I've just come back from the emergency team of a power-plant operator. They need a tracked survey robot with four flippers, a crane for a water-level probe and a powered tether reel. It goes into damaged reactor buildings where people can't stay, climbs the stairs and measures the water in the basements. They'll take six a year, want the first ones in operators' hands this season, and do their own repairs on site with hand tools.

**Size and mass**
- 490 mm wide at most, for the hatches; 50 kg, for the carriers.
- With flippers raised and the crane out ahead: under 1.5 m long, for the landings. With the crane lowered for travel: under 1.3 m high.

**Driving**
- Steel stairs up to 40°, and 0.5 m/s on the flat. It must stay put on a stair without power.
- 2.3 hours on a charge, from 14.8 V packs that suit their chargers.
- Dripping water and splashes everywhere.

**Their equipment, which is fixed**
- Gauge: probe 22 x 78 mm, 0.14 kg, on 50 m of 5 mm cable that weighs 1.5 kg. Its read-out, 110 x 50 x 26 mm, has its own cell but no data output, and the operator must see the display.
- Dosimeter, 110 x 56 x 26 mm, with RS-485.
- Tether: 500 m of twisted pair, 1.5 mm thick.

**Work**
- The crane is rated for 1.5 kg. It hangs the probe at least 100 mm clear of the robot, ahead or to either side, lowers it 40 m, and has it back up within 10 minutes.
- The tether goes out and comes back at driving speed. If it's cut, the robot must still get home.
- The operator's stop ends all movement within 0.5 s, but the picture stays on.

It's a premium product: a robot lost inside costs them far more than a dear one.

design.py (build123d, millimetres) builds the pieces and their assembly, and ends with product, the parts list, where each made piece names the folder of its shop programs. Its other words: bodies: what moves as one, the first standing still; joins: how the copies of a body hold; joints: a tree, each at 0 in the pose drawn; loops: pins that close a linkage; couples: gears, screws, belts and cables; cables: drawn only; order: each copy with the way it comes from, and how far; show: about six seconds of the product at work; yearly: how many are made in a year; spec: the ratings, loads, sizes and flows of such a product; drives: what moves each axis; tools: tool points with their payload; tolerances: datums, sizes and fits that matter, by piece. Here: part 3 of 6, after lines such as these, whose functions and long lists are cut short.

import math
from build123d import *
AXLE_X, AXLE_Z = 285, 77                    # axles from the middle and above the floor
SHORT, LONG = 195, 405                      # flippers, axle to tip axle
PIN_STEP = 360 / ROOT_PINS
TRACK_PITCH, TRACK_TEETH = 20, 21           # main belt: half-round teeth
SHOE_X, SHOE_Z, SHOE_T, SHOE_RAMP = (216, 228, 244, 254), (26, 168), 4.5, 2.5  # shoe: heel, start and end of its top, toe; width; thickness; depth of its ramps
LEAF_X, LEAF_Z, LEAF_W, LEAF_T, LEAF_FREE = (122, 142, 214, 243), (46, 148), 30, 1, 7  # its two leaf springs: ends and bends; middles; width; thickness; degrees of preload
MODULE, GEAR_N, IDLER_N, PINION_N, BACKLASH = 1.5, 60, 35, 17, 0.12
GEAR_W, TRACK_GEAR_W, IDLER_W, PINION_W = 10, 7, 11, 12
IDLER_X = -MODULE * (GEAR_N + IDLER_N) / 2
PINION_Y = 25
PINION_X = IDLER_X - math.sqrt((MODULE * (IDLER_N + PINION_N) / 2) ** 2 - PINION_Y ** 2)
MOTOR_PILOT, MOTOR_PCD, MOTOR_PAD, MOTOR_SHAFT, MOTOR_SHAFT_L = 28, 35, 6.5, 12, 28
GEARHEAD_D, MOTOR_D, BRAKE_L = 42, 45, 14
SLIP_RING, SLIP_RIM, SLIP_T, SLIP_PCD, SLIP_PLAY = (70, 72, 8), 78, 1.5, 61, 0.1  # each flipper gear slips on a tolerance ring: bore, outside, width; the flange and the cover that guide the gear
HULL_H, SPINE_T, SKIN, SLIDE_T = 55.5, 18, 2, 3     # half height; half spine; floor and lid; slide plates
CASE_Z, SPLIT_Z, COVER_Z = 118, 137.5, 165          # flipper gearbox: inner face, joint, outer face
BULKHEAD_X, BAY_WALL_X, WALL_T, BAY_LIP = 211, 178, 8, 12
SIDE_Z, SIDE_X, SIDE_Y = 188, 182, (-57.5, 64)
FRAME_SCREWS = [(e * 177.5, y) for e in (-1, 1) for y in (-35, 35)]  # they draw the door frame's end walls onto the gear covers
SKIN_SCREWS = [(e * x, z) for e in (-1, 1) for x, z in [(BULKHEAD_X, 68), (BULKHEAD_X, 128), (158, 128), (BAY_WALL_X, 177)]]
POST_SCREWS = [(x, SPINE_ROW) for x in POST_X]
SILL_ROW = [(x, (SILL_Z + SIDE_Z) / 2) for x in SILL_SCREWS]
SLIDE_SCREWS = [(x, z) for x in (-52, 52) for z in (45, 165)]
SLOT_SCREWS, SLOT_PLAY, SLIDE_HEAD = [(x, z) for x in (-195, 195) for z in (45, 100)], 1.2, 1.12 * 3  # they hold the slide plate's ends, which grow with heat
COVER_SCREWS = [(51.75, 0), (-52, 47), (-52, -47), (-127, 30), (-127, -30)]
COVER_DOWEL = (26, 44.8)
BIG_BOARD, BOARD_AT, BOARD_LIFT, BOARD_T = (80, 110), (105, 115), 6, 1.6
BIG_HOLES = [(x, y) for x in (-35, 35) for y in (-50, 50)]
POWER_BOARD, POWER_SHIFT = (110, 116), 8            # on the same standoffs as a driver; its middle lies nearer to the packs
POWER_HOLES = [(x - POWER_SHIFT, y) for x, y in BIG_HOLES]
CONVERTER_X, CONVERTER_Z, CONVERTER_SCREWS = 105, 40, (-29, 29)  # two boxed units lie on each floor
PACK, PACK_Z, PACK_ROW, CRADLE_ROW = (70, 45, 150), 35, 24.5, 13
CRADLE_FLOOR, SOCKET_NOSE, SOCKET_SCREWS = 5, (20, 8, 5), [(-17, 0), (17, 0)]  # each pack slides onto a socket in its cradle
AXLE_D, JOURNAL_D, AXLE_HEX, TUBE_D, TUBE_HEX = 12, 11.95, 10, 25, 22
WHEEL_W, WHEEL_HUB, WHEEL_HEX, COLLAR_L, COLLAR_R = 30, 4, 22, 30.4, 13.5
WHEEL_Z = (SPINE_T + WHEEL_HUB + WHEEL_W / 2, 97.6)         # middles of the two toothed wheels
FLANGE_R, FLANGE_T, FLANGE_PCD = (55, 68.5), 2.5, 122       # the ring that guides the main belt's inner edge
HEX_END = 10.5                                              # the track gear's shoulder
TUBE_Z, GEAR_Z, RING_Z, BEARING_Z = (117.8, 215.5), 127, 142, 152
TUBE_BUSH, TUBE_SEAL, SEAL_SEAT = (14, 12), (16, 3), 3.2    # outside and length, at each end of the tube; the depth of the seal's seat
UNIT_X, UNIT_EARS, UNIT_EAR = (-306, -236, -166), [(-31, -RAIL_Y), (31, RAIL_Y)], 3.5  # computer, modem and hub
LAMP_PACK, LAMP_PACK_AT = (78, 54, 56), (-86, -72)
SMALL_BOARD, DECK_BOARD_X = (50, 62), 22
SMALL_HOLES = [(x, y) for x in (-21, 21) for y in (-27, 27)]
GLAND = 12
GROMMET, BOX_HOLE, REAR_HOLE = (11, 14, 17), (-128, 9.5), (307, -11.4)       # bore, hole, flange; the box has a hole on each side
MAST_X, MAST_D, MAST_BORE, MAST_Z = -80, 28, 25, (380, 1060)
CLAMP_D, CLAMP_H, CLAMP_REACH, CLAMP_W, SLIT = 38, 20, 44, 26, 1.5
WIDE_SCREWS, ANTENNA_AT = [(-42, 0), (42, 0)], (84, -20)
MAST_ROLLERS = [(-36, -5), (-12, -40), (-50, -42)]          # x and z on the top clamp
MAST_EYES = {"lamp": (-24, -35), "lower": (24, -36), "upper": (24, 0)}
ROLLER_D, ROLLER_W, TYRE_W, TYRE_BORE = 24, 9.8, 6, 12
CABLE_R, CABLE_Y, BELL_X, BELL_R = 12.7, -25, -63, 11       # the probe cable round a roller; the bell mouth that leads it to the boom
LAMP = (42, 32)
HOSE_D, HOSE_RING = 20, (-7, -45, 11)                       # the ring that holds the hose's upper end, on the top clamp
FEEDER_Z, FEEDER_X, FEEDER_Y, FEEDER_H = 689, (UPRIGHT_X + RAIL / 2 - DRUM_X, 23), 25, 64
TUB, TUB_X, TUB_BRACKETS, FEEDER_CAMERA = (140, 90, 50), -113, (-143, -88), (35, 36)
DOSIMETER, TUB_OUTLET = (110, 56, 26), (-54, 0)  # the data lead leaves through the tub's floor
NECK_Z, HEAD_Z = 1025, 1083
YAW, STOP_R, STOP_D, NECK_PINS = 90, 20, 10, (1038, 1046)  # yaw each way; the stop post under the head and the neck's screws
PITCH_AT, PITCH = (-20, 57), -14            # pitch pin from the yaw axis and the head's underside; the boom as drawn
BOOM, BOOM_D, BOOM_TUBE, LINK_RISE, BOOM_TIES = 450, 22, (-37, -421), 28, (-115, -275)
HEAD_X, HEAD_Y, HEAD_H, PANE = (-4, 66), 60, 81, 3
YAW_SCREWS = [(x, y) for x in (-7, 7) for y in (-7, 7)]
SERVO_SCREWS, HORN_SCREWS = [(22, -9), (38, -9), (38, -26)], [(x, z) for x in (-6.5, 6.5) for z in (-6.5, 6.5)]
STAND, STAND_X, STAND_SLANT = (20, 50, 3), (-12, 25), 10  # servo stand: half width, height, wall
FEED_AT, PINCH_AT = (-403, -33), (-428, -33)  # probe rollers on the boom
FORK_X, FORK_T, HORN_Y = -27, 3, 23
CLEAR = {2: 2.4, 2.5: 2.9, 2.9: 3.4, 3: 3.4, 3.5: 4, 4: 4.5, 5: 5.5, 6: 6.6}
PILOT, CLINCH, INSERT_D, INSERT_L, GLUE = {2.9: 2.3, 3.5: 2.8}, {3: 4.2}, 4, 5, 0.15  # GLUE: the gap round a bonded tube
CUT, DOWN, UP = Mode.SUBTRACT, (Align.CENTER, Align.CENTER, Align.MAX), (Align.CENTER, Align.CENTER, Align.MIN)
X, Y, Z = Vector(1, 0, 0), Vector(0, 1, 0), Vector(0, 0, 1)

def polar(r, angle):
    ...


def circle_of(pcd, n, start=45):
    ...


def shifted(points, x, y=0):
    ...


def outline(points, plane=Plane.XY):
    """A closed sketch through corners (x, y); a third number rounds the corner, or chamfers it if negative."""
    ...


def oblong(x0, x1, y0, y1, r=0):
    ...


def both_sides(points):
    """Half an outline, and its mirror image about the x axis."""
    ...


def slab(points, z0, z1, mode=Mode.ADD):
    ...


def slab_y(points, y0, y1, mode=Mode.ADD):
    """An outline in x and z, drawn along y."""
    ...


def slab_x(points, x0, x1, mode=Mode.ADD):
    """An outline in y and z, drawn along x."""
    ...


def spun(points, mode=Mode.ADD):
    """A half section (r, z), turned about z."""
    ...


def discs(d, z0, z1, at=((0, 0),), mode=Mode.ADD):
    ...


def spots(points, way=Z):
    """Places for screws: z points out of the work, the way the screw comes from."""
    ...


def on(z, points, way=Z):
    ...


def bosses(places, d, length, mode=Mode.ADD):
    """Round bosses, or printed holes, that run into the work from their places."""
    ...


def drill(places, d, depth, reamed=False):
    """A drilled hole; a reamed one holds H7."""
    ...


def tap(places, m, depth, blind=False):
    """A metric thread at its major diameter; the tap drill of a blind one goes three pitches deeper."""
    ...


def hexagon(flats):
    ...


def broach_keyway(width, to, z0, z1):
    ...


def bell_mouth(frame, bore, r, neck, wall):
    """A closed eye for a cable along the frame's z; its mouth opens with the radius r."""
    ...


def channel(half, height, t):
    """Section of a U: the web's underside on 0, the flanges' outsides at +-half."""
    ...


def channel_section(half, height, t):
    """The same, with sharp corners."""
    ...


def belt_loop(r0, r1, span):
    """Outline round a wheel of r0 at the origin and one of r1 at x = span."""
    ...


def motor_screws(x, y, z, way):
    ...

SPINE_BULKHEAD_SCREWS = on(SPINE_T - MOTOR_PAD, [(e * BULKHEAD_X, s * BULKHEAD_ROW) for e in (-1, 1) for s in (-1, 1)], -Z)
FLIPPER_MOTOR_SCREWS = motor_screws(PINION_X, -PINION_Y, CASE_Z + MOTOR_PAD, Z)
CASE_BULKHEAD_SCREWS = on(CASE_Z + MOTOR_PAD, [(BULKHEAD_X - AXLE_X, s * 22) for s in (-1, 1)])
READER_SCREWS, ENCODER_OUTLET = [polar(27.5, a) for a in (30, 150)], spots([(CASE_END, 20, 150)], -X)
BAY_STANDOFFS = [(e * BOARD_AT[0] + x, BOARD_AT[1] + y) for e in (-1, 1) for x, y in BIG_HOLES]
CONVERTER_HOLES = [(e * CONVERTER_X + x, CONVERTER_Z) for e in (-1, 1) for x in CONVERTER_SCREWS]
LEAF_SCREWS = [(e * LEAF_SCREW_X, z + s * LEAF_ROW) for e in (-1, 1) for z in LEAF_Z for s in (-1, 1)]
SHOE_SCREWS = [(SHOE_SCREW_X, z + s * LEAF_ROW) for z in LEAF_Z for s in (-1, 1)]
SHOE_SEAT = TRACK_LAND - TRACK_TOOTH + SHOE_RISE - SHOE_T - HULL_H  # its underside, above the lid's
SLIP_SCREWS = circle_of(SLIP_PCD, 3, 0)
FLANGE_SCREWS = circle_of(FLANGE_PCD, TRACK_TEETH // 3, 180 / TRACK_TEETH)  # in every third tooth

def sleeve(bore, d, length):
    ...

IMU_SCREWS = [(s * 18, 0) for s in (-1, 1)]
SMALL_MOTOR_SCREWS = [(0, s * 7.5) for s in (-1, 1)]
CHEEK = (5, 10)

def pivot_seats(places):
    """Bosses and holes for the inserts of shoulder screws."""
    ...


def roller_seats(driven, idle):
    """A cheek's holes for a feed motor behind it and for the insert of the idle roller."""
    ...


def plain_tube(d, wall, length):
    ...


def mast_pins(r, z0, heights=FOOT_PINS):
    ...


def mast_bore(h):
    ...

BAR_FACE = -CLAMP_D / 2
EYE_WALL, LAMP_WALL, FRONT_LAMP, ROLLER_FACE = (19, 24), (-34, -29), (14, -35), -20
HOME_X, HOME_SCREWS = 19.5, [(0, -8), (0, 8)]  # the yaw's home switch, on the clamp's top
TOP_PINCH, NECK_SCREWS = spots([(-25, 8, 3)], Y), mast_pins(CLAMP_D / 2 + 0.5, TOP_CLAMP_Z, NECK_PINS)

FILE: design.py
def make_top_clamp():
    with BuildPart() as clamp:
        discs(CLAMP_D, -15, 15)
        slab(oblong(-32, 0, ROLLER_FACE + 2, 8, 1), -15, 15)
        slab(oblong(0, EYE_WALL[1], -12, 12), -15, 15)
        slab_x(oblong(-40, 36, -53, 12, 8), *EYE_WALL)                                  # rear lamp and cameras
        slab_x(oblong(ROLLER_FACE + 1, 24, -53, -18, 3), *LAMP_WALL)                    # front lamp
        slab_y([(-62, -53, 8), (0, -53, 8), (0, 9), (-48, 9, 10), (-62, -28, 8)], ROLLER_FACE, ROLLER_FACE + 5)  # rollers of the probe cable
        x, z = MAST_ROLLERS[-1]
        for inner, y0, y1 in ((CABLE_R + 2.9, -30.4, ROLLER_FACE), (ROLLER_D / 2 + 0.4, -32.9, -30.4)):  # hood and lip keep the cable on the outer roller
            slab_y([(BELL_X, z + 18.6), (x + 18.6, z + 18.6, 18.6), (x + 18.6, z - 6), (x + inner, z - 6), (x + inner, z + inner, inner), (BELL_X, z + inner)], y0, y1)
        slab_y(oblong(BELL_X - 2, BELL_X + 4, z + 6, z + 20), ROLLER_FACE, ROLLER_FACE + 5)
        bell_mouth(Pos(BELL_X + 0.5, CABLE_Y, z + CABLE_R) * Rot(0, -90, 0), 8, BELL_R, 5, 3)
        slab(oblong(-5, 5, 0, CLAMP_D / 2 + 0.5, 1), -15, 6)
        x, y, z = HOSE_RING
        slab(oblong(x - 3, x + 7, y, ROLLER_FACE + 4), z - 4, z + 4)
        discs(HOSE_D + 6, z - 4, z + 4, [(x, y)])
        discs(HOSE_D + 0.4, z - 4, z + 4, [(x, y)], CUT)
        for side in (-1, 1):                                                            # yaw stops, 3 degrees past the range
            lug = Plane(origin=polar(STOP_D / 2, side * (YAW + 93)), x_dir=polar(1, side * (YAW + 3)), z_dir=polar(1, side * (YAW + 93)))
            extrude(outline([(r, z * lug.y_dir.Z) for r, z in ((8, 0), (STOP_R + 5, 6), (STOP_R + 5, 33), (STOP_R - 5, 33), (STOP_R - 5, 15), (8, 15))], lug), 8, dir=lug.z_dir)
        mast_bore(30)
        bosses(NECK_SCREWS, CLEAR[2.5], 6, CUT)
        bosses(on(15, shifted(HOME_SCREWS, HOME_X)), PILOT[2.9], 9, CUT)
        slab(oblong(-33, 0, -SLIT / 2, SLIT / 2), -15, 15, CUT)
        bosses(TOP_PINCH, PILOT[3.5], 22, CUT)
        bosses(TOP_PINCH, CLEAR[3.5], 8, CUT)
        pivot_seats(spots([(x, ROLLER_FACE, z) for x, z in MAST_ROLLERS], -Y))
        bosses(spots([(EYE_WALL[1], y, z) for y, z in MAST_EYES.values()], X) + spots([(LAMP_WALL[1], *FRONT_LAMP)], X), CLEAR[3], 5, CUT)
        bosses(spots([(EYE_WALL[1], *FRONT_LAMP)], X), 9, 5, CUT)                       # the driver's way to the front lamp
    return clamp.part


# ================================================================ crane
NECK_H, YAW_BEARINGS, YAW_HUB = 53, (26, 48), (5.5, 14.5, 25.5)  # the hub's foot, floor and top
YAW_MOTOR_SCREWS, YAW_MOTOR_SHAFT, YAW_RING, STOP_L = circle_of(15, 4), 6, (12, 13.5, 10), 17  # tolerance ring: bore, outside, width


def make_neck():  # its bore is the sliding seat of two bearings 6801
    r, shoulder, seat = MAST_BORE / 2 - 0.12, MAST_Z[1] - NECK_Z, 21.02 / 2
    with BuildPart() as neck:
        spun([(4.55, 0), (r, 0, -0.6), (r, shoulder), (MAST_D / 2, shoulder), (MAST_D / 2, NECK_H, -0.5), (seat, NECK_H, -0.4), (seat, YAW_BEARINGS[0]), (9.7, YAW_BEARINGS[0]), (9.7, 3), (4.55, 3)])
        drill(on(0, YAW_MOTOR_SCREWS, -Z), CLEAR[2], 3)
        tap(mast_pins(r, NECK_Z, NECK_PINS), 2.5, 3)
    return neck.part


def make_yaw_shaft():
    top = HEAD_Z - NECK_Z
    with BuildPart() as shaft:
        spun([(0, YAW_HUB[1] + 0.5), (6, YAW_HUB[1] + 0.5, -0.5), (6, NECK_H), (7.3, NECK_H), (7.3, NECK_H + 0.5), (14, NECK_H + 0.5, -0.3), (14, top, -0.3), (0, top)])
        tap(on(top, YAW_SCREWS), 3, 4.5)
    return shaft.part


def make_yaw_hub():  # it floats on the motor's key; a knock on the boom slips the yaw shaft in its ring at 3 N m, and the home switch finds zero again
    foot, floor, top = YAW_HUB
    bore, seat = YAW_MOTOR_SHAFT / 2 + 0.02, YAW_RING[1] / 2
    with BuildPart() as hub:
        spun([(bore, foot, -0.5), (9, foot, -0.3), (9, top, -0.5), (seat, top, -0.4), (seat, floor), (bore, floor)])
        broach_keyway(2, YAW_MOTOR_SHAFT / 2 + 1, foot, floor)  # DIN 6885, 2 x 2
    return hub.part


def make_yaw_spacer():
    return sleeve(12.1, 14.6, YAW_BEARINGS[1] - YAW_BEARINGS[0] - 5)


def make_stop_post():  # the magnet in its foot trips the home switch with the boom straight ahead; the stops only guard the leads
    with BuildPart() as post:
        spun([(0, -STOP_L), (STOP_D / 2, -STOP_L, -0.5), (STOP_D / 2, 0, -0.3), (0, 0)])
        tap(on(0, [(0, 0)]), 4, 8.5, blind=True)
        drill(on(-STOP_L, [(0, 0)], -Z), 6.1, 3)
    return post.part


HOLDER_X, HOLDER_SCREWS, PANE_SCREWS = sum(HEAD_X) / 2, [(s * 13, 44) for s in (-1, 1)], [(s * 22, 4.5) for s in (-1, 1)]


def make_head_base():
    x0, x1, w = HEAD_X[0] + PANE, HEAD_X[1] - PANE, HEAD_Y - PANE
    with BuildPart() as base:
        slab(both_sides([(x1, w, 1), (x0, w, 1), (x0, 20, 1), (-14, 20, 4)]), 0, SKIN)
        slab(oblong(31, 56, -26, 26, 5), 0, SKIN, CUT)  # the leads come up here
        drill(on(SKIN, YAW_SCREWS + [(HOLDER_X + x, s * y) for x, y in HOLDER_SCREWS for s in (-1, 1)]), CLEAR[3], SKIN)
        drill(on(SKIN, [(STOP_R, 0)]), CLEAR[4], SKIN)
    return base.part


def servo_sides(y):
    return [s for side in (-1, 1) for s in spots([(x, side * y, z) for x, z in SERVO_SCREWS], Y * side)]


def make_servo_stand():  # z = 0 on the head's base
    with BuildPart() as stand:
        slab_x(channel_section(*STAND), *STAND_X)
        split(bisect_by=Plane(origin=(STAND_X[0], 0, 0), z_dir=X.rotate(Axis.Y, STAND_SLANT)))  # clear of the horns
        drill(on(STAND[2], YAW_SCREWS), CLEAR[3], STAND[2])
        drill(on(STAND[2], [(STOP_R, 0)]), CLEAR[4], STAND[2])
        drill([Pos(PITCH_AT[0], 0, PITCH_AT[1] - SKIN) * s for s in servo_sides(STAND[0])], CLEAR[3], STAND[2])
    return stand.part


HOLDER_FACE, HOLDER_MID = 50, 41


def make_board_holder():
    posts = spots([(x, HOLDER_FACE, HOLDER_MID + z) for x, z in SMALL_HOLES], Y)
    with BuildPart() as holder:
        slab(oblong(-27, 27, 30, HEAD_Y - PANE, 2), 0, 9)
        for x in {x for x, _ in SMALL_HOLES}:
            slab(oblong(x - 4, x + 4, 30, 36, 1), 0, 72)
        bosses(posts, 6.5, 16)
        bosses(posts + on(0, HOLDER_SCREWS, -Z) + spots([(x, HEAD_Y - PANE, z) for x, z in PANE_SCREWS], Y), PILOT[2.9], 9, CUT)
    return holder.part


def pane(length, width, holes=()):
    with BuildPart() as sheet:
        slab(oblong(-length / 2, length / 2, 0, width), 0, PANE)
        if holes:
            drill(on(PANE, holes), CLEAR[3], PANE)
    return sheet.part


def make_side_pane():
    return pane(HEAD_X[1] - HEAD_X[0], HEAD_H - PANE, shifted(PANE_SCREWS, 0, SKIN))


def make_top_pane():
    return pane(2 * HEAD_Y, HEAD_X[1] - HEAD_X[0])


def make_back_pane():
    return pane(2 * (HEAD_Y - PANE), HEAD_H - PANE)


def make_front_pane():
    return pane(34, HEAD_H - PANE)


SERVO_R, ANCHOR_SCREWS, EAR = 17, [(9, -9), (9, 12.5)], (3, 8)


def make_link_anchor():  # origin on the pitch pin
    with BuildPart() as anchor:
        slab(oblong(0, 14, -14, 17, 2), SERVO_R, SERVO_R + 3)
        slab_y([(0, SERVO_R + 1), (13, SERVO_R + 1), (4, LINK_RISE + 6, 4), (-6, LINK_RISE + 6, 5), (-6, LINK_RISE - 4, 4)], *EAR)
        bosses(on(SERVO_R + 3, ANCHOR_SCREWS), CLEAR[3], 3, CUT)
        pivot_seats(spots([(0, EAR[0], LINK_RISE)], -Y))
    return anchor.part


def horn_sides(y):
    return [s for side in (-1, 1) for s in spots([(x, side * y, z) for x, z in HORN_SCREWS], Y * side)]


PLUG_SCREWS = [(0, s * 9) for s in (-1, 1)]


def make_boom_fork():
    half = HORN_Y + FORK_T
    with BuildPart() as fork:
        slab([(FORK_X + z, y, r) for y, z, r in channel(half, 14 - FORK_X, FORK_T)], -14, 14)
        slab_y([(FORK_X, -14), (14, -14, 14), (14, 14, 14), (FORK_X, 14)], -half - 1, half + 1, Mode.INTERSECT)
        drill(horn_sides(half) + spots([(FORK_X, y, z) for y, z in PLUG_SCREWS], -X), CLEAR[3], FORK_T)
    return fork.part


def make_boom_plug():  # z = 0 on the fork
    collar, r = FORK_X - BOOM_TUBE[0], BOOM_D / 2 - 1 - GLUE
    with BuildPart() as plug:
        spun([(5, 0), (13, 0, -0.5), (13, collar, -1), (r, collar), (r, collar + 30, -0.6), (5, collar + 30)])
        tap(on(0, [(z, y) for y, z in PLUG_SCREWS], -Z), 3, 6, blind=True)
    return plug.part


def make_boom_tube():
    with BuildPart() as tube:
        plain_tube(BOOM_D, 1, BOOM_TUBE[0] - BOOM_TUBE[1])
    return tube.part


def make_boom_end():  # origin on the tip pin
    shoulder = BOOM + BOOM_TUBE[1]
    with BuildPart() as end:
        bosses(spots([(shoulder + 22, 0, 0)], X), BOOM_D - 2 - 2 * GLUE, 22)
        bosses(spots([(shoulder, 0, 0)], X), BOOM_D, 5)
        slab_y([(-7, -7, 7), (shoulder - 4, -7), (shoulder - 4, 7), (-7, 7, 7)], -2.7, 2.7)
        bosses(spots([(shoulder + 22, 0, 0)], X), 14, 22, CUT)
        bosses(spots([(0, 3, 0)], Y), 4.3, 6, CUT)
    return end.part


def make_turnbuckle():  # both threads are right-handed: the link is set to length before its pins go in
    with BuildPart() as buckle:
        spun([(0, -25), (3.5, -25, -1), (3.5, 25, -1), (0, 25)])
        tap(on(25, [(0, 0)]) + on(-25, [(0, 0)], -Z), 3, 17, blind=True)
        drill(spots([(0, 3.5, 0)], Y), 2.5, 7)  # for a tommy bar
    return buckle.part


FEEDER_PINCH = on(7, [(FEED_AT[0] + 3, -19)])


def make_probe_feeder():
    x = FEED_AT[0] + 3
    with BuildPart() as feeder:
        bosses(spots([(x + 12, 0, 0)], X), 30, 24)
        slab(oblong(x - 7, x + 7, -25, -10, 3), -9, 7)
        slab_y([(PINCH_AT[0] - 7, -42, 6), (x + 12, -47, 8), (x + 12, -8), (x - 12, -8), (x - 12, -16), (PINCH_AT[0] - 7, -24, 6)], *CHEEK)
        slab(oblong(x + 10, x + 15, CHEEK[0], CHEEK[1]), FEED_AT[1] + 6, FEED_AT[1] + 18)
        bell_mouth(Pos(FEED_AT[0] + 13, 0, FEED_AT[1] + 12) * Rot(0, 90, 0), 7, 4, 5, 3)  # leads the cable onto the feed roller
        bosses(spots([(x + 12, 0, 0)], X), BOOM_D + 0.05, 24, CUT)
        slab(oblong(x - 12, x + 12, -26, 0), -SLIT / 2, SLIT / 2, CUT)
        bosses(FEEDER_PINCH, PILOT[3.5], 16, CUT)
        bosses(FEEDER_PINCH, CLEAR[3.5], 7, CUT)
        roller_seats(FEED_AT, PINCH_AT)
    return feeder.part


TIP_LAMP, TIP_CAMERA, GUARD_SCREWS = (-44, -3, 4), (-19, -20), [(-48, 14), (-18, 16)]


def make_tip_bracket():
    with BuildPart() as bracket:
        slab_y([(6, LINK_RISE + 6, 5.5), (-7, LINK_RISE + 6, 4), (-16, 22, 4), (-56, 20, 4), (-56, 4), (-31, 4), (-31, -27, 4), (-8, -27, 4), (6, -5, 4)], *EAR)
        slab(oblong(-56, -32, -14, EAR[1], 2), 4, 8)
        bosses(spots([(x, EAR[1], z) for x, z in GUARD_SCREWS], Y), 7, 7.5)
        bosses(spots([(0, EAR[0], z) for z in (0, LINK_RISE)], -Y), INSERT_D, 5, CUT)
        bosses(spots([(TIP_CAMERA[0], EAR[1], TIP_CAMERA[1])], Y), CLEAR[3], 5, CUT)
        bosses(on(8, [TIP_LAMP[:2]]), CLEAR[3], 4, CUT)
        bosses(spots([(x, EAR[1], z) for x, z in GUARD_SCREWS], Y), PILOT[2.9], 7.5, CUT)
    return bracket.part


def make_tip_guard():
    with BuildPart() as guard:
        slab([(-100, 55, 2), (-82, -42, 2), (-6, -54, 2), (6, -8, 2), (6, 38, 2)], 0, PANE)
        drill(on(PANE, GUARD_SCREWS), CLEAR[3], PANE)
        drill(on(PANE, [(0, 0), (0, LINK_RISE)]), 5, PANE)
        drill(on(PANE, [TIP_CAMERA]), 8, PANE)
    return guard.part


def board(size, holes):
    with BuildPart() as card:
        slab(oblong(-size[0] / 2, size[0] / 2, -size[1] / 2, size[1] / 2, 2), 0, BOARD_T)
        discs(3.2, 0, BOARD_T, holes, CUT)
    return card.part


def make_motor_driver():
    return board(BIG_BOARD, BIG_HOLES)


def make_power_board():
    return board(POWER_BOARD, POWER_HOLES)


def make_small_driver():
    return board(SMALL_BOARD, SMALL_HOLES)


def shank(m, length, start=0):
    return [(m / 2, -start), (m / 2, -length, -0.12 * m), (0, -length)]


def screw(head, m, length, key, top, deep, start=0):
    with BuildPart() as part:
        spun((head + shank(m, length, start))[::-1])
        slab(hexagon(key), top - deep, top, CUT)
    return part.part


def make_cap_screw(m, length):  # ISO 4762
    r, key = {2: (1.9, 1.5), 2.5: (2.25, 2), 3: (2.75, 2.5), 4: (3.5, 3), 5: (4.25, 4), 6: (5, 5)}[m]
    return screw([(0, m), (r, m, -0.1 * m), (r, 0)], m, length, key, m, 0.55 * m)


def make_button_screw(m, length):  # ISO 7380
    r, key = {3: (2.85, 2), 4: (3.8, 2.5), 5: (4.75, 3), 6: (5.25, 4)}[m]
    return screw([(0, 0.55 * m), (0.45 * r, 0.55 * m), (0.8 * r, 0.36 * m), (r, 0.08 * m), (r, 0)], m, length, key, 0.55 * m, 0.35 * m)


def make_flat_screw(m, length):  # ISO 10642
    return screw([(0, 0), (1.12 * m, 0)], m, length, {3: 2, 4: 2.5, 5: 3}[m], 0, 0.44 * m, 0.62 * m)


def make_set_screw(m, length):  # ISO 4026
    with BuildPart() as part:
        spun(([(0, 0)] + shank(m, length))[::-1])
        slab(hexagon(m / 2), -0.39 * length, 0, CUT)
    return part.part


def make_tapping_screw(d, length):  # ISO 7049
    with BuildPart() as part:
        spun([(0, -length), (0.1 * d, -length), (d / 2, 0.8 * d - length), (d / 2, 0), (0.95 * d, 0), (0.95 * d, 0.45 * d), (0.62 * d, 0.83 * d), (0, 0.83 * d)])
        for w, h in ((0.45, 0.12), (0.12, 0.45)):
            slab(oblong(-w * d, w * d, -h * d, h * d), 0.4 * d, d, CUT)
    return part.part


def make_shoulder_screw(length):  # shoulder 4, thread M3; z = 0 at the shoulder's foot
    with BuildPart() as part:
        spun([(0, -7), (1.5, -7, -0.3), (1.5, -1.5), (1.1, -1.5), (1.1, 0), (2, 0), (2, length), (3.5, length), (3.5, length + 3, -0.3), (0, length + 3)])
        slab(hexagon(2), length + 1.5, length + 3, CUT)
    return part.part


def make_rod(m, length):
    with BuildPart() as part:
        spun(([(0, 0)] + shank(m, length))[::-1])
    return part.part


def make_ring(bore, d, z0, z1, edge=0):
    with BuildPart() as part:
        spun([(bore / 2, z0), (d / 2, z0, -edge), (d / 2, z1, -edge), (bore / 2, z1)])
    return part.part


def make_slip_ring(bore, d, width):  # a split strip of spring steel, pressed to waves; drawn as the room that it fills
    return make_ring(bore - 0.02, d + 0.02, 0, width, 0.2)


def make_tube_seal():  # z = 0 on its back; the lip faces the dirt, and is drawn as the shaft has opened it
    (d, width), r = TUBE_SEAL, JOURNAL_D / 2
    with BuildPart() as seal:
        spun([(r + 0.5, 0), (d / 2, 0, -0.2), (d / 2, width), (d / 2 - 0.7, width), (d / 2 - 0.7, 0.9), (r + 0.9, 0.9), (r + 0.5, width - 0.3), (r, width - 0.3), (r, width - 0.7)])
    return seal.part


def make_pin(d, length):  # ISO 2338, ISO 8734
    return make_ring(0, d, 0, length, min(0.1 * d, 0.6))


BEARINGS = {"626": (6, 10.2, 19, 6), "6005": (25, 32, 47, 12), "6800": (10, 12.9, 19, 5), "6801": (12, 14.9, 21, 5),
            "6804": (20, 23.8, 32, 7), "6900": (10, 13.8, 22, 6), "6901": (12, 15.8, 24, 6)}  # bore, between the rings, outside, width


def make_inner_ring(number):  # all bearings have contact seals (2RS), which close the hull round the shafts; the seats are drawn at the bore's size, and their k5 isn't
    bore, race, _, width = BEARINGS[number]
    with BuildPart() as ring:
        spun([(bore / 2, 0, -0.3), (race / 2, 0), (race / 2, width), (bore / 2, width, -0.3)])
    return ring.part


def make_outer_ring(number):
    _, race, d, width = BEARINGS[number]
    return make_ring(race + 0.04, d, 0, width, 0.3)


def make_key():  # DIN 6885 A, 4 x 4 x 20
    with BuildPart() as key:
        slab_x(oblong(-2, 2, -10, 10, 2), 0, 4)
    return key.part


def make_circlip():  # DIN 471, 20 x 1.2
    with BuildPart() as clip:
        discs(23.2, 0, 1.2, [(0, 0.5)])
        slab(oblong(-5.8, 5.8, -13, -6, 1), 0, 1.2)
        discs(19, 0, 1.2, mode=CUT)
        slab(oblong(-1.8, 1.8, -14, 0), 0, 1.2, CUT)
        discs(2, 0, 1.2, [(-3.8, -11), (3.8, -11)], CUT)
    return clip.part


def make_slot_nut():  # M4 for slot 6; z = 0 on the profile's face, x along the slot
    with BuildPart() as nut:
        slab_x([(y, z) for z, y in both_sides([(-0.5, 2.9), (-1.8, 2.9), (-1.8, 5.1), (-3.4, 5.1), (-5.2, 3.3)])], -5, 5)
        discs(4, -6, 0, mode=CUT)
    return nut.part


def make_clinch_nut(m, d, h):
    with BuildPart() as nut:
        spun([(m / 2, -0.9), (CLINCH[m] / 2, -0.9), (CLINCH[m] / 2, 0), (d / 2, 0), (d / 2, h), (m / 2, h)])
    return nut.part


def make_gland():  # M12 x 1.5, with its sealing washer, closed on a lead of 3
    with BuildPart() as gland:
        slab(hexagon(15), 0, 3.5)
        spun([(0, -8), (GLAND / 2, -8, -0.6), (GLAND / 2, 5.5), (8.35, 5.5), (8.35, 16, 3), (6, 22), (0, 22)])
        spun([(0, -8), (3.5, -8), (3.5, 12), (1.5, 14), (1.5, 22), (0, 22)], CUT)
    return gland.part


def make_grommet(panel, sizes=GROMMET):  # the panel lies on z = 0
    bore, hole, flange = (d / 2 for d in sizes)
    with BuildPart() as grommet:
        spun([(bore, -1.5, 0.7), (flange, -1.5, 1), (flange, 0), (hole, 0), (hole, panel), (flange, panel), (flange, panel + 1.5, 1), (bore, panel + 1.5, 0.7)])
    return grommet.part


def make_bush(bore, hole):  # z = 0 under its head
    r = hole / 2 - 0.03
    with BuildPart() as bush:
        spun([(bore / 2, -WALL_T), (r, -WALL_T, -0.4), (r, 0), (r + 1.5, 0), (r + 1.5, 1.5, 1), (bore / 2, 1.5)])
    return bush.part


def make_gearmotor(gearhead, motor, brake):  # planetary gearhead, brushless motor and spring-applied brake; z = 0 on the mounting face
    back = gearhead + motor
    with BuildPart() as case:
        spun([(0, -back - BRAKE_L), (brake / 2, -back - BRAKE_L, -0.5), (brake / 2, -back), (MOTOR_D / 2, -back, -1), (MOTOR_D / 2, -gearhead, -0.5), (GEARHEAD_D / 2, -gearhead), (GEARHEAD_D / 2, 0, -0.5),
              (MOTOR_PILOT / 2 - 0.02, 0), (MOTOR_PILOT / 2 - 0.02, 2), (MOTOR_SHAFT / 2 + 0.05, 2), (MOTOR_SHAFT / 2 + 0.05, -10), (0, -10)])
        bosses(on(0, circle_of(MOTOR_PCD, 4)), 4, 8, CUT)
    return case.part


def make_gearmotor_shaft():  # with its key
    with BuildPart() as shaft:
        spun([(0, -9.9), (MOTOR_SHAFT / 2 - 0.01, -9.9), (MOTOR_SHAFT / 2 - 0.01, MOTOR_SHAFT_L, -0.6), (0, MOTOR_SHAFT_L)])
        slab_x(oblong(-2, 2, 3, MOTOR_PAD + 0.5 + PINION_W, 2), 3, MOTOR_SHAFT / 2 + 1.5)
    return shaft.part


def make_small_motor(screws=SMALL_MOTOR_SCREWS, shaft=4, back=55):  # planetary gearmotor 22 with encoder
    with BuildPart() as case:
        spun([(0, -back), (10.5, -back, -0.5), (10.5, -24), (11, -24), (11, 0, -0.3), (4.5, 0), (4.5, 1.5), (shaft / 2 + 0.05, 1.5), (shaft / 2 + 0.05, -5), (0, -5)])
        bosses(on(0, screws), 2, 4.5, CUT)
    return case.part


def make_encoder_cap():
    return make_ring(0, 22, -63, -55, 1)


def make_small_motor_shaft():
    with BuildPart() as shaft:
        spun([(0, -4.9), (2, -4.9), (2, 20, -0.3), (0, 20)])
        slab(oblong(1.5, 4, -4, 4), 8, 20, CUT)
    return shaft.part

def make_yaw_motor_shaft():  # with its key
    r, end = YAW_MOTOR_SHAFT / 2, YAW_HUB[1] - 0.5
    with BuildPart() as shaft:
        spun([(0, -4.9), (r, -4.9), (r, end, -0.3), (0, end)])
        slab_x(oblong(-0.99, 0.99, end - 9, end - 0.5, 0.99), r - 1.2, r + 0.8)
    return shaft.part


def make_servo():  # origin on its output; the worm lies under it
    with BuildPart() as case:
        slab_y([(-SERVO_R, -SERVO_R, SERVO_R), (2, -SERVO_R), (16, -34, 3), (50, -34, 3), (50, SERVO_R, 3), (-SERVO_R, SERVO_R, SERVO_R)], -17, 17)
        bosses(spots([(80, 0, -17)], X), 32, 31)
        bosses(spots([(0, 17, 0)], Y), 12.1, 34, CUT)
        bosses(servo_sides(17) + on(SERVO_R, ANCHOR_SCREWS), 3, 4.5, CUT)
    return case.part


def make_servo_horns():
    with BuildPart() as horns:
        bosses(spots([(0, HORN_Y, 0)], Y) + spots([(0, -HORN_Y, 0)], -Y), 26, HORN_Y - 17.2)
        bosses(spots([(0, HORN_Y, 0)], Y), 12, 2 * HORN_Y)
        bosses(horn_sides(HORN_Y), 3, HORN_Y - 17.2, CUT)
    return horns.part


def make_home_switch():
    with BuildPart() as switch:
        slab(oblong(-4, 4, -11.5, 11.5, 2), 0, 2)
        slab(oblong(-4, 4, -4.5, 4.5, 1), 0, 4.5)
        bosses(on(2, HOME_SCREWS), CLEAR[2.9], 2, CUT)
    return switch.part


def make_cable_tie():  # round the boom and the leads that lie on it, toward +x
    r = BOOM_D / 2
    with BuildPart() as tie:
        extrude(Face(belt_loop(r + 1.2, 4.7, 13.5), [belt_loop(r, 3.5, 13.5)]), 1.8, both=True)
        slab(oblong(-3.2, 3.2, -r - 4.8, -r - 0.2, 0.5), -3.1, 3.1)
    return tie.part


def make_encoder_reader():  # z = 0 on its seat, the ring above it
    with BuildPart() as reader:
        spun(oblong(16.5, 30.5, 0, 5))
        slab(oblong(-31, 31, -31, -6), 0, 5, CUT)
        bosses(on(5, READER_SCREWS), CLEAR[2.5], 5, CUT)
    return reader.part


def brick(size, r=2, ears=()):
    """A boxed unit on z = 0, with screw ears."""
    with BuildPart() as unit:
        slab(oblong(-size[0] / 2, size[0] / 2, -size[1] / 2, size[1] / 2, r), 0, size[2])
        for x, y in ears:
            slab(oblong(min(x - 4, 0), max(x + 4, 0), y - 5, y + 5, 2), 0, UNIT_EAR)
            discs(CLEAR[3], 0, UNIT_EAR, [(x, y)], CUT)
    return unit.part


def make_main_pack():
    length, width, depth = SOCKET_NOSE
    with BuildPart() as pack:
        add(brick(PACK, 3))
        slab(oblong(-length / 2 - 0.2, length / 2 + 0.2, -width / 2 - 0.2, width / 2 + 0.2, 1), 0, depth + 0.5, CUT)  # its contacts
    return pack.part


def make_pack_socket():  # its nose floats by 0.5 and finds the pack
    length, width, depth = SOCKET_NOSE
    top = PACK_Z - SPINE_T - CRADLE_FLOOR
    with BuildPart() as socket:
        slab(oblong(-21, 21, -6, 6, 2), 0, 2.5)
        slab(oblong(-12, 12, -6, 6, 1), 0, top - 0.2)
        slab(oblong(-length / 2, length / 2, -width / 2, width / 2, 1.5), 0, top + depth)
        chamfer(socket.edges().group_by(Axis.Z)[-1], 1)
        bosses(on(2.5, SOCKET_SCREWS), CLEAR[3], 2.5, CUT)
    return socket.part


def make_lamp_pack():
    with BuildPart() as pack:
        add(brick(LAMP_PACK, 2))
        chamfer(pack.edges().group_by(Axis.Z)[-1], 1.5)
    return pack.part


def make_bay_unit():
    return brick((50, 26, 13), 2, [(x, 0) for x in CONVERTER_SCREWS])


def make_deck_unit():
    return brick((54, 70, 36), 3, UNIT_EARS)


def make_inertial_unit():
    return brick((28, 36, 22), 3, IMU_SCREWS)


def make_dosimeter():
    return brick(DOSIMETER, 8)


def make_readout():
    with BuildPart() as meter:
        slab(oblong(-72, 38, -25, 25, 5), 0, 26)
        slab(oblong(-18, 18, -8, 8, 1), 25.5, 26, CUT)  # the display, on the reel's axis
        bosses([s for side in (-1, 1) for s in spots([(0, side * 25, 5)], Y * side)], 3, 5.5, CUT)
    return meter.part


def make_readout_plug():
    with BuildPart() as plug:
        slab(oblong(38, 48, -17, 17, 1), 3, 17)
        bosses(on(17, [(43, y) for y in (-12, -4, 4, 12)]), 4, 2, CUT)
    return plug.part


def make_readout_boot():
    with BuildPart() as boot:
        slab_y([(-56, 26, 3), (-54, 4, 3), (-36, -6, 5), (-29, 10, 3), (-30, 26, 3)], -30, -25)
    return boot.part


def make_coil(sizes, cable, lip):
    """A wound cable: its outer layer shows turn by turn."""
    _, core, r, h = sizes
    turns = int((h - 3 - lip) // cable)
    with BuildPart() as coil:
        spun([(core + 1, 3), *[p for k in range(turns) for p in ((r - cable / 2, 3 + k * cable), (r, 3 + (k + 0.25) * cable), (r, 3 + (k + 0.75) * cable))],
              (r - cable / 2, 3 + turns * cable), (core, 3 + turns * cable), (core, 4)])
    return coil.part


def make_camera():  # z = 0 on its back, the lens to +z; one M3 hole in the back, one on +x
    with BuildPart() as camera:
        slab(oblong(-11, 11, -11, 11, 2), 0, 16)
        spun([(0, 16), (6, 16), (6, 21), (7.5, 21), (7.5, 26, -0.5), (5, 26), (4, 24.5), (0, 25.5)])
        bosses(on(0, [(0, 0)], -Z) + spots([(11, 0, 8)], X), 3, 6, CUT)
    return camera.part


def make_gauge_camera():  # a flat case; z = 0 at the M3 hole in its side, the lens to -z
    with BuildPart() as camera:
        slab(oblong(BAR_FACE, -BAR_FACE, BAR_FACE, -BAR_FACE, 3), -10, 4)
        spun(oblong(4, 15, -10, -9), CUT)  # ring of LEDs
        bosses(spots([(0, BAR_FACE, 0)], -Y), 3, 6, CUT)
    return camera.part


def make_finned_lamp():  # z = 0 on its back
    r, length = LAMP[0] / 2, LAMP[1]
    fins = [p for z in range(3, 22, 4) for p in ((8, z), (r, z), (r, z + 1.2), (8, z + 1.2))]
    with BuildPart() as lamp:
        spun([(1.5, 0), (8, 0), *fins, (8, 23), (r, 23), (r, length, -0.6), (r - 2, length), (4, length - 6), (0, length - 4), (0, 8), (1.5, 8)])
    return lamp.part


def make_lamp(d, length):  # z = 0 on its back
    r = d / 2
    with BuildPart() as lamp:
        spun([(1.5, 0), (r - 3, 0), (r - 3, length * 0.45), (r, length * 0.6), (r, length, -0.6), (r - 2, length), (3, length - 6), (0, length - 4), (0, 8), (1.5, 8)])
    return lamp.part


def make_rear_camera():
    with BuildPart() as body:
        spun([(0, 0), (70, 0, 1), (70, 15, 3), (65, 18), (62, 34, 10), (51, 46, 3), (48, 47), (46, 54, 6), (35, 76, 2), (31, 76), (31, 72), (0, 72)])
        for a in (0, 180):
            with Locations(Rot(0, 0, a) * Pos(67, 0, 9)):
                Box(8, 30, 14, mode=CUT)  # knock-outs for the lead
        spun(oblong(69.4, 71, 11.6, 12.4), CUT)  # the seam between base and dome
        discs(14, 13, 30, circle_of(141, 4), CUT)  # wells for the dome's screws, and their heads
        discs(4, 13, 14.5, circle_of(133, 4))
        bosses(on(0, WIDE_SCREWS, -Z), 4, 7, CUT)
    return body.part


def make_rear_lens():
    with BuildPart() as lens:
        spun([(0, 72), (31, 72), (31, 77.5, 1), (21, 77.5), (13, 85, 22), (0, 85)])
    return lens.part


def make_front_camera():
    with BuildPart() as body:
        spun([(0, 0), (57, 0, 1), (57, 14, 5), (44, 30, 20), (22, 38, 2), (19, 38), (19, 34), (0, 34)])
        bosses(on(0, WIDE_SCREWS, -Z), 4, 7, CUT)
    return body.part


def make_front_lens():
    with BuildPart() as lens:
        spun([(0, 34), (19, 34), (19, 39, 1), (14, 39), (9, 45, 14), (0, 45)])
    return lens.part


def make_antenna():
    with BuildPart() as antenna:
        spun([(0, -6.5), (2.5, -6.5), (2.5, 0), (5, 0), (5, 24, 4), (0, 24)])
        with Locations(Pos(0, 0, 18) * Rot(-68, 0, 0)):
            Cone(4, 2.6, 118, align=UP)
    return antenna.part


def make_switch():  # z = 0 behind the panel
    with BuildPart() as switch:
        slab(oblong(-6.6, 6.6, -4, 4), -9.7, 0)
        for x in (-4.7, 0):
            slab(oblong(x - 0.4, x + 0.4, -1, 1), -13.9, -9.7)
        spun([(0, 0), (3, 0), (3, 9, -0.4), (0, 9)])
        with Locations(Pos(0, 0, 7) * Rot(0, -6, 0)):
            Cone(1, 1.5, 12.5, align=UP)
    return switch.part


def make_thin_nut(m, flats, h):  # ISO 4035
    with BuildPart() as nut:
        slab(hexagon(flats), 0, h)
        spun([(m / 2, 0), (0.58 * flats, 0, -0.06 * flats), (0.58 * flats, h, -0.06 * flats), (m / 2, h)], Mode.INTERSECT)
    return nut.part


def tub_wall(inset, z0, z1):
    length, width, h = TUB
    ring = lambda z: outline(oblong(-length / 2 + (i := inset + 4 - 2.5 * z / h), length / 2 - i, -width / 2 + i, width / 2 - i, 13 - i), Plane.XY.offset(z))
    return [ring(z0), ring(z1)]


TUB_SCREWS = [(x - TUB_X, s * (FEEDER_Y + 10)) for x in TUB_BRACKETS for s in (-1, 1)]


def make_tub():
    length, width, h = TUB
    with BuildPart() as tub:
        loft(tub_wall(0, 0, h - 2))
        slab(oblong(-length / 2, length / 2, -width / 2, width / 2, 13), h - 4, h - 2)
        loft(tub_wall(1.2, 1.5, h - 2), mode=CUT)
        discs(CLEAR[3], 0, 1.5, TUB_SCREWS, CUT)
        discs(6, 0, 1.5, [TUB_OUTLET], CUT)
    return tub.part


def make_tub_lid():
    length, width, h = TUB
    edge = lambda out: oblong(-length / 2 - out, length / 2 + out, -width / 2 - out, width / 2 + out, 13 + out)
    with BuildPart() as lid:
        slab(edge(1.2), h - 5.2, h - 0.8)
        slab(edge(0.1), h - 4.05, h - 2, CUT)
        slab(edge(-0.4), h - 6, h - 4, CUT)  # its bead snaps under the rim
        for x, side in ((x, side) for x in (-32, 32) for side in (-1, 1)):  # latch flaps
            slab_y([(x - 25, h - 5), (x - 19, h - 22, 9), (x + 19, h - 22, 9), (x + 25, h - 5)], *sorted(side * (width / 2 + out) for out in (0.1, 1.2)))
    return lid.part


def make_rod_end():  # a plain eye about y, the shank to +x
    with BuildPart() as end:
        bosses(spots([(0, 2.8, 0)], Y), 10, 5.6)
        bosses(spots([(18, 0, 0)], X), 5.4, 15)
        bosses(spots([(0, 2.8, 0)], Y), 4.06, 5.6, CUT)
        bosses(spots([(18, 0, 0)], X), 3, 11, CUT)
    return end.part


def make_probe():  # z = 0 at its top
    with BuildPart() as probe:
        spun([(0, -60), (11, -60), (11, -24), (10, -24), (10, -14), (4.5, 0), (0, 0)])
    return probe.part


def make_probe_nose():
    with BuildPart() as nose:
        spun([(0, -78), (11, -78, 4), (11, -60), (0, -60)])
        bosses(spots([(0, 11, -69)], Y), 4, 22, CUT)
    return nose.part


# ================================================================ where the pieces stand, in the order of assembly
PLACES, BODIES, JOINS, JOINTS, COUPLES, DRIVES = {}, {"hull": []}, [], [], [], []
OVER, HALF_TURN, HERE = Rot(180, 0, 0), Rot(0, 0, 180), Location()


def lift(z):
    return Pos(0, 0, z)


def turn(angle):
    return Rot(0, 0, angle)


def facing(origin, z, x):
    return Plane(origin=origin, x_dir=x, z_dir=z).location


def point(frame, *p):
    return [round(v, 3) for v in (frame * Pos(*p)).position]


def heading(frame, way):
    return [round(v, 5) for v in (frame * Pos(way)).position - frame.position]


class Bench:
    """Steps of assembly in one frame; what is put here belongs to one body, unless it says otherwise."""

    def __init__(self, frame=HERE, body="hull", steps=None):
        self.frame, self.body, self.steps = frame, body, [] if steps is None else steps

    def at(self, frame=HERE, body=None):
        """The same bench, seen from another frame."""
        return Bench(self.frame * frame, body or self.body, self.steps)

    def aside(self, frame=HERE, body=None):
        """A new bench, for a group."""
        return Bench(self.frame * frame, body or self.body)

    def place(self, name, at=HERE, body=None):
        PLACES.setdefault(name, []).append(self.frame * at)
        copy = f"{name}-{len(PLACES[name])}"
        BODIES.setdefault(body or self.body, []).append(copy)
        return copy

    def step(self, copies, way=Z, travel=60, **words):
        move = words or ({"from": heading(self.frame, way), "travel": travel} if self.steps else {})
        self.steps.append({"put": copies, **move})

    def put(self, name, at=HERE, way=Z, travel=60, body=None, **joins):
        """One copy, or several in one step; press=copy or glue=copy joins them to it."""
        copies = [self.place(name, p, body) for p in (at if isinstance(at, list) else [at])]
        self.step(copies, way, travel)
        JOINS.extend([copy, other, kind] for copy in copies for kind, other in joins.items())
        return copies if isinstance(at, list) else copies[0]

    def fasten(self, name, places, travel=None, dry=False, **joins):
        """Screws, nuts and inserts, each along its own axis. Machine screws get thread lock; dry: next to ABS or PC, which it cracks, and on the battery doors."""
        rows, travel = {}, travel or float(name.split("x")[-1]) + 2
        name += ", thread lock" * ("screw" in name and "Tapping" not in name and not dry)
        for p in places:
            rows.setdefault(tuple(heading(p, Z)), []).append(p)
        return [copy for way, row in rows.items() for copy in self.put(name, row, Vector(*way), travel, **joins)]

    def take(self, group, name, way=Z, travel=60, **words):
        self.steps.append({"group": name, "steps": group.steps})
        self.steps.append({"put": ["@" + name], **(words or {"from": heading(self.frame, way), "travel": travel})})

    def unit(self, fixed, moving, at, angle, body, way=Z, travel=60, more=()):
        """A motor and its shaft."""
        pair = [self.place(fixed, at), self.place(moving, at * turn(angle), body)]
        self.step(pair + [self.place(kind, at) for kind in more], way, travel)
        return pair

    def bearing(self, number, z, inner, housing, way=Z, travel=30, seat="press"):
        """The outer ring is seated in a piece of this bench's body, the inner ring belongs to another body."""
        rings = [self.place(f"Bearing {number} inner ring", lift(z), inner), self.place(f"Bearing {number} outer ring", lift(z))]
        self.step(rings, way, travel)
        JOINS.append([rings[1], housing, seat])
        return rings[0]


def hinge(name, on_body, frame, axis=Z, **words):
    JOINTS.append({"name": name, "type": "hinge", "on": on_body, "moves": name, "at": point(frame, 0, 0, 0), "axis": heading(frame, axis), **words})


def in_mesh(angle, teeth, toward, other):
    """Angle of a gear that stands in the direction `toward` from one that is turned by `angle`."""
    return toward + 180 + 180 / other - (angle - toward) * teeth / other


def gear_train(bench, name, angle, side, housing, motor_kind, motor_at, screws, pin_z, idler_z, inward):
    """Motor, pinion and idler of one axle, in the corner's frame."""
    idler_angle = in_mesh(angle, GEAR_N, 180, IDLER_N)
    pinion_angle = inward.Z * in_mesh(idler_angle, IDLER_N, math.degrees(math.atan2(side * PINION_Y, PINION_X - IDLER_X)), PINION_N)
    bench.put("Idler pin", Pos(IDLER_X, 0, pin_z), inward, 35, press=housing)
    motor = bench.unit(motor_kind, motor_kind + " shaft", motor_at, pinion_angle, f"{name} motor", -inward, 30)
    bench.fasten("Flat screw M4x12", screws)
    pinion = bench.put("Pinion", motor_at * turn(pinion_angle) * lift(MOTOR_PAD + 0.5), inward, 35, f"{name} motor", glue=motor[1])  # the key drives it; retaining compound keeps it in place
    wheel = bench.aside(Pos(IDLER_X, 0, idler_z) * turn(idler_angle), f"{name} idler")
    idler = wheel.put("Idler")
    wheel.put("Idler bush", lift(0.5), travel=15, press=idler)
    hinge(f"{name} idler", "hull", wheel.frame)
    hinge(f"{name} motor", "hull", bench.frame * Pos(PINION_X, side * PINION_Y, idler_z))
    COUPLES.append({"follows": f"{name} motor", "drive": f"{name} idler", "ratio": -IDLER_N / PINION_N, "between": [pinion, idler]})
    return motor, idler, wheel


def geared(name, gear, motor, idler, **rating):
    COUPLES.append({"follows": f"{name} idler", "drive": name, "ratio": -GEAR_N / IDLER_N, "between": [idler, gear]})
    DRIVES.append({"joint": name, "by": motor, **rating})


class Corner:
    """One end of a track unit. The flipper stands at odd quarters of its belt's tooth step, the shaft at whole teeth of its belt."""

    def __init__(self, side, end, driven, half_pins, teeth):
        self.name, self.driven, self.span = f"{side} {end}", driven, LONG if end == "front" else SHORT
        self.size = "Long" if end == "front" else "Short"
        self.frame = (HERE if driven else HALF_TURN) * Pos(AXLE_X, 0, 0)
        self.axle, self.flipper = f"{side} track" if driven else f"{side} idle axle", f"{self.name} flipper"
        self.angle, self.shaft_angle = (half_pins - 0.5) * PIN_STEP / 2, teeth * 360 / TRACK_TEETH
        self.disc_angle = self.shaft_angle + 90 * (half_pins % 2)


UNITS = {"near": Pos(0, 0, AXLE_Z) * Rot(90, 0, 0), "far": HALF_TURN * Pos(0, 0, AXLE_Z) * Rot(90, 0, 0)}
CORNERS = {"near": [Corner("near", "rear", True, 20, 3), Corner("near", "front", False, -17, 4)],
           "far": [Corner("far", "front", True, 18, 0), Corner("far", "rear", False, -16, 0)]}
FLOOR = Pos(0, -HULL_H, 0) * Rot(90, 0, 0)


def track_wheel(axle, kind, at, name, way, travel):
    pair = axle.aside(at)
    wheel = pair.put(kind, travel=35, press=pair.put("Wheel hub"))
    if kind == "Inner wheel":
        pair.put("Wheel flange", lift(-WHEEL_W / 2), -Z, 10)
        pair.fasten("Flat screw M3x12", on(-WHEEL_W / 2 - FLANGE_T, FLANGE_SCREWS, -Z))
    axle.take(pair, name, way, travel)
    return wheel


def build_spine(side):
    bench = Bench(UNITS[side])
    spine = bench.put("Spine half")
    for corner in CORNERS[side]:
        corner.inner_ring = bench.at(corner.frame).bearing("6901", SPINE_T - 6, corner.axle, spine)
    driven = CORNERS[side][0]
    motor, idler, wheel = gear_train(bench.at(driven.frame), driven.axle, driven.shaft_angle, 1, spine, "Track gearmotor", Pos(PINION_X, PINION_Y, SPINE_T) * OVER,
                              motor_screws(PINION_X, PINION_Y, SPINE_T - MOTOR_PAD, -Z), SPINE_T - 30, 0.25, -Z)
    bench.put("Pinion bush", Pos(-AXLE_X - PINION_X, PINION_Y, 2), -Z, 15, press=spine)
    bench.put("Bulkhead", [turn(a) * Pos(BULKHEAD_X, 0, 0) for a in (180, 0)], travel=110)
    bench.fasten("Flat screw M4x16", SPINE_BULKHEAD_SCREWS)
    bench.take(wheel, f"{driven.axle} idler", -Z, 35)
    for corner in CORNERS[side]:
        axle = bench.aside(corner.frame * turn(corner.shaft_angle), corner.axle)
        corner.shaft = axle.put("Track shaft")
        axle.put("Key", Pos(AXLE_D / 2 - 2.5, 0, WHEEL_Z[0]), X, 10)
        corner.wheels = [track_wheel(axle, "Inner wheel", lift(WHEEL_Z[0]), f"{corner.name} inner wheel", -Z, 60)]
        axle.put("Shaft collar", lift(WHEEL_Z[0] + WHEEL_W / 2), Z, 200)
        axle.fasten("Set screw M5x6", spots([(-AXLE_D / 2 - 6, 0, WHEEL_Z[0] + WHEEL_W / 2 + COLLAR_L / 2)], -X))
        axle.put("Key", Pos(AXLE_D / 2 - 2.5, 0, WHEEL_Z[1]), X, 10)
        corner.wheels.append(track_wheel(axle, "Track wheel", lift(WHEEL_Z[1]) * OVER, f"{corner.name} middle wheel", Z, 165))
        axle.put("Thrust washer", lift(TUBE_Z[0] - 1.1), Z, 130)
        bench.take(axle, f"{corner.name} shaft", Z, 125)
        JOINS.append([corner.inner_ring, corner.shaft, "press"])
        hinge(corner.axle, "hull", axle.frame * lift(WHEEL_Z[0]))
    end = bench.at(driven.frame * turn(driven.shaft_angle) * lift(HEX_END - TRACK_GEAR_W), driven.axle)
    gear = end.put("Track gear", way=-Z, travel=30, press=driven.shaft)
    end.put("Gear washer", OVER, -Z, 10)
    end.fasten("Button screw M4x8", on(-1.2, [(0, 0)], -Z))
    geared(driven.axle, gear, motor, idler, rated=17, peak=35, speed=490, brake=True)
    return bench


def build_gearbox(bench, corner):
    box = bench.aside()
    case = box.put("Gear case")
    inner_ring = box.bearing("6804", CASE_Z + 1, corner.flipper, case)
    motor, idler, wheel = gear_train(box, corner.flipper, corner.angle, -1, case, "Flipper gearmotor", Pos(PINION_X, -PINION_Y, CASE_Z), FLIPPER_MOTOR_SCREWS, CASE_Z, GEAR_Z - 0.75, Z)
    box.put("Cover dowel", Pos(*COVER_DOWEL, SPLIT_Z - 6), travel=15, press=case)
    shaft = box.aside(turn(corner.angle), corner.flipper)
    corner.tube = shaft.put("Flipper tube")
    for end, way in ((lift(TUBE_Z[0] + SEAL_SEAT) * OVER, -Z), (lift(TUBE_Z[1] - SEAL_SEAT), Z)):
        shaft.put("Tube bush", end * lift(-TUBE_BUSH[1]), way, 20, press=corner.tube)
        shaft.put("Tube seal", end, way, 10, press=corner.tube)
    shaft.put("Encoder ring", lift(RING_Z), -Z, 35, glue=corner.tube)
    clutch = shaft.aside(lift(GEAR_Z))
    hub = clutch.put("Slip hub", press=corner.tube)
    ring = clutch.put("Gear slip ring", lift(GEAR_W - SLIP_RING[2]), travel=15, press=hub)
    gear = clutch.put("Flipper gear", travel=15, press=ring)
    clutch.put("Slip cover", lift(GEAR_W + SLIP_PLAY), travel=10)
    clutch.fasten("Button screw M3x6", on(GEAR_W + SLIP_PLAY + SLIP_T, SLIP_SCREWS))
    shaft.take(clutch, f"{corner.name} slip gear", -Z, 25)
    box.take(shaft, f"{corner.name} tube", Z, 35)  # on the press: the anvil stands under the inner ring, in the case's open back
    bench.take(box, f"{corner.name} gear case", Z, 225)
    bench.fasten("Flat screw M4x16", CASE_BULKHEAD_SCREWS)
    bench.take(wheel, f"{corner.flipper} idler", Z, 35)
    lid = bench.aside()
    cover = lid.put("Gear cover")
    outer_ring = lid.bearing("6005", BEARING_Z, corner.flipper, cover, -Z)
    lid.put("Pinion bush", Pos(PINION_X, -PINION_Y, SPLIT_Z + 0.5), -Z, 15, press=cover)
    lid.fasten("Cable bush", ENCODER_OUTLET, 12, glue=cover)
    lid.put("Encoder reader", lift(BEARING_Z) * Rot(0, 180, 0), -Z, 20)
    lid.fasten("Cap screw M2.5x10", on(BEARING_Z - 5, READER_SCREWS, -Z))
    bench.take(lid, f"{corner.name} gear cover", Z, 110)
    bench.fasten("Cap screw M4x35", on(COVER_Z, COVER_SCREWS))
    JOINS.extend([ring, corner.tube, "press"] for ring in (inner_ring, outer_ring))
    hinge(corner.flipper, "hull", bench.frame * lift(BEARING_Z))
    geared(corner.flipper, gear, motor, idler, rated=50, peak=75, speed=30, brake=True)


def clinch(bench, places, sheet):
    bench.fasten("Clinch nut M3", places, 6, press=sheet)


def tensioner(lid, name):
    """A shoe on its two leaves, at the +x end of a lid."""
    shoe = lid.aside()
    shoe.put("Tension shoe", lift(SHOE_SEAT))
    shoe.put("Tension leaf", [Pos(0, z, SKIN) for z in LEAF_Z], -Z, 10)
    shoe.fasten("Button screw M3x5", on(SHOE_SEAT - LEAF_T, SHOE_SCREWS, -Z))
    lid.take(shoe, name, Z, 20)
    lid.fasten("Button screw M3x6", on(SKIN + LEAF_T, [p for p in LEAF_SCREWS if p[0] > 0]))


def close_hull(bench, side, boards, units):
    cradle = bench.aside()
    holder = cradle.put("Pack cradle", lift(SPINE_T))
    for s in (-1, 1):
        socket = cradle.at(Pos(0, s * PACK_ROW, SPINE_T + CRADLE_FLOOR))
        socket.fasten("Insert M3x5", on(-CRADLE_FLOOR, SOCKET_SCREWS, -Z), press=holder)
        socket.put("Pack socket", travel=140)
        socket.fasten("Button screw M3x6", on(2.5, SOCKET_SCREWS), 145)
    bench.take(cradle, f"{side} cradle", Z, 180)
    bench.fasten("Button screw M4x10", on(SPINE_T + CRADLE_FLOOR, [(0, s * CRADLE_ROW) for s in (-1, 1)]), 150)
    floor = bench.aside(FLOOR)
    plate = floor.put("Floor")
    floor.fasten("Standoff M3x8", [p * lift(-8) for p in on(SKIN, BAY_STANDOFFS)], press=plate)
    clinch(floor, on(0, SLIDE_SCREWS + SLOT_SCREWS, -Z) + on(SKIN, CONVERTER_HOLES), plate)
    for e, kind in zip((-1, 1), boards):  # an L-key reaches their screws from the open side
        card = floor.at(Pos(e * BOARD_AT[0], BOARD_AT[1], -BOARD_LIFT) * OVER)
        card.put(kind, Pos(POWER_SHIFT * (kind == "Power board"), 0, 0), travel=20)
        card.fasten("Button screw M3x6", on(BOARD_T, BIG_HOLES))
    for e, kind in zip((-1, 1), units):
        unit = floor.at(Pos(e * CONVERTER_X, CONVERTER_Z, 0) * OVER)
        unit.put(kind, travel=20)
        unit.fasten("Button screw M3x8", on(UNIT_EAR, [(x, 0) for x in CONVERTER_SCREWS]))
    bench.take(floor, f"{side} floor", -Y, 40)
    bench.put("Door frame", travel=30)
    bench.fasten("Flat screw M3x30", on(SIDE_Z, FRAME_SCREWS))
    under = bench.at(FLOOR)
    under.fasten("Button screw M4x8", on(SKIN, SKIN_SCREWS + SILL_ROW + POST_SCREWS))
    under.put("Slide plate", lift(SKIN), travel=10)
    under.fasten("Flat screw M3x8", on(SKIN + SLIDE_T, SLIDE_SCREWS + SLOT_SCREWS))
    lid = bench.at(HALF_TURN * FLOOR)
    sheet = lid.aside()
    clinch(sheet, on(0, LEAF_SCREWS, -Z), sheet.put("Lid"))
    lid.take(sheet, f"{side} lid", Z, 20)
    lid.fasten("Button screw M4x8", on(SKIN, SKIN_SCREWS + SILL_ROW))
    for end, at in (("idle", HERE), ("driven", Pos(0, sum(SHOE_Z), 0) * HALF_TURN)):
        tensioner(lid.at(at), f"{side} {end} shoe")
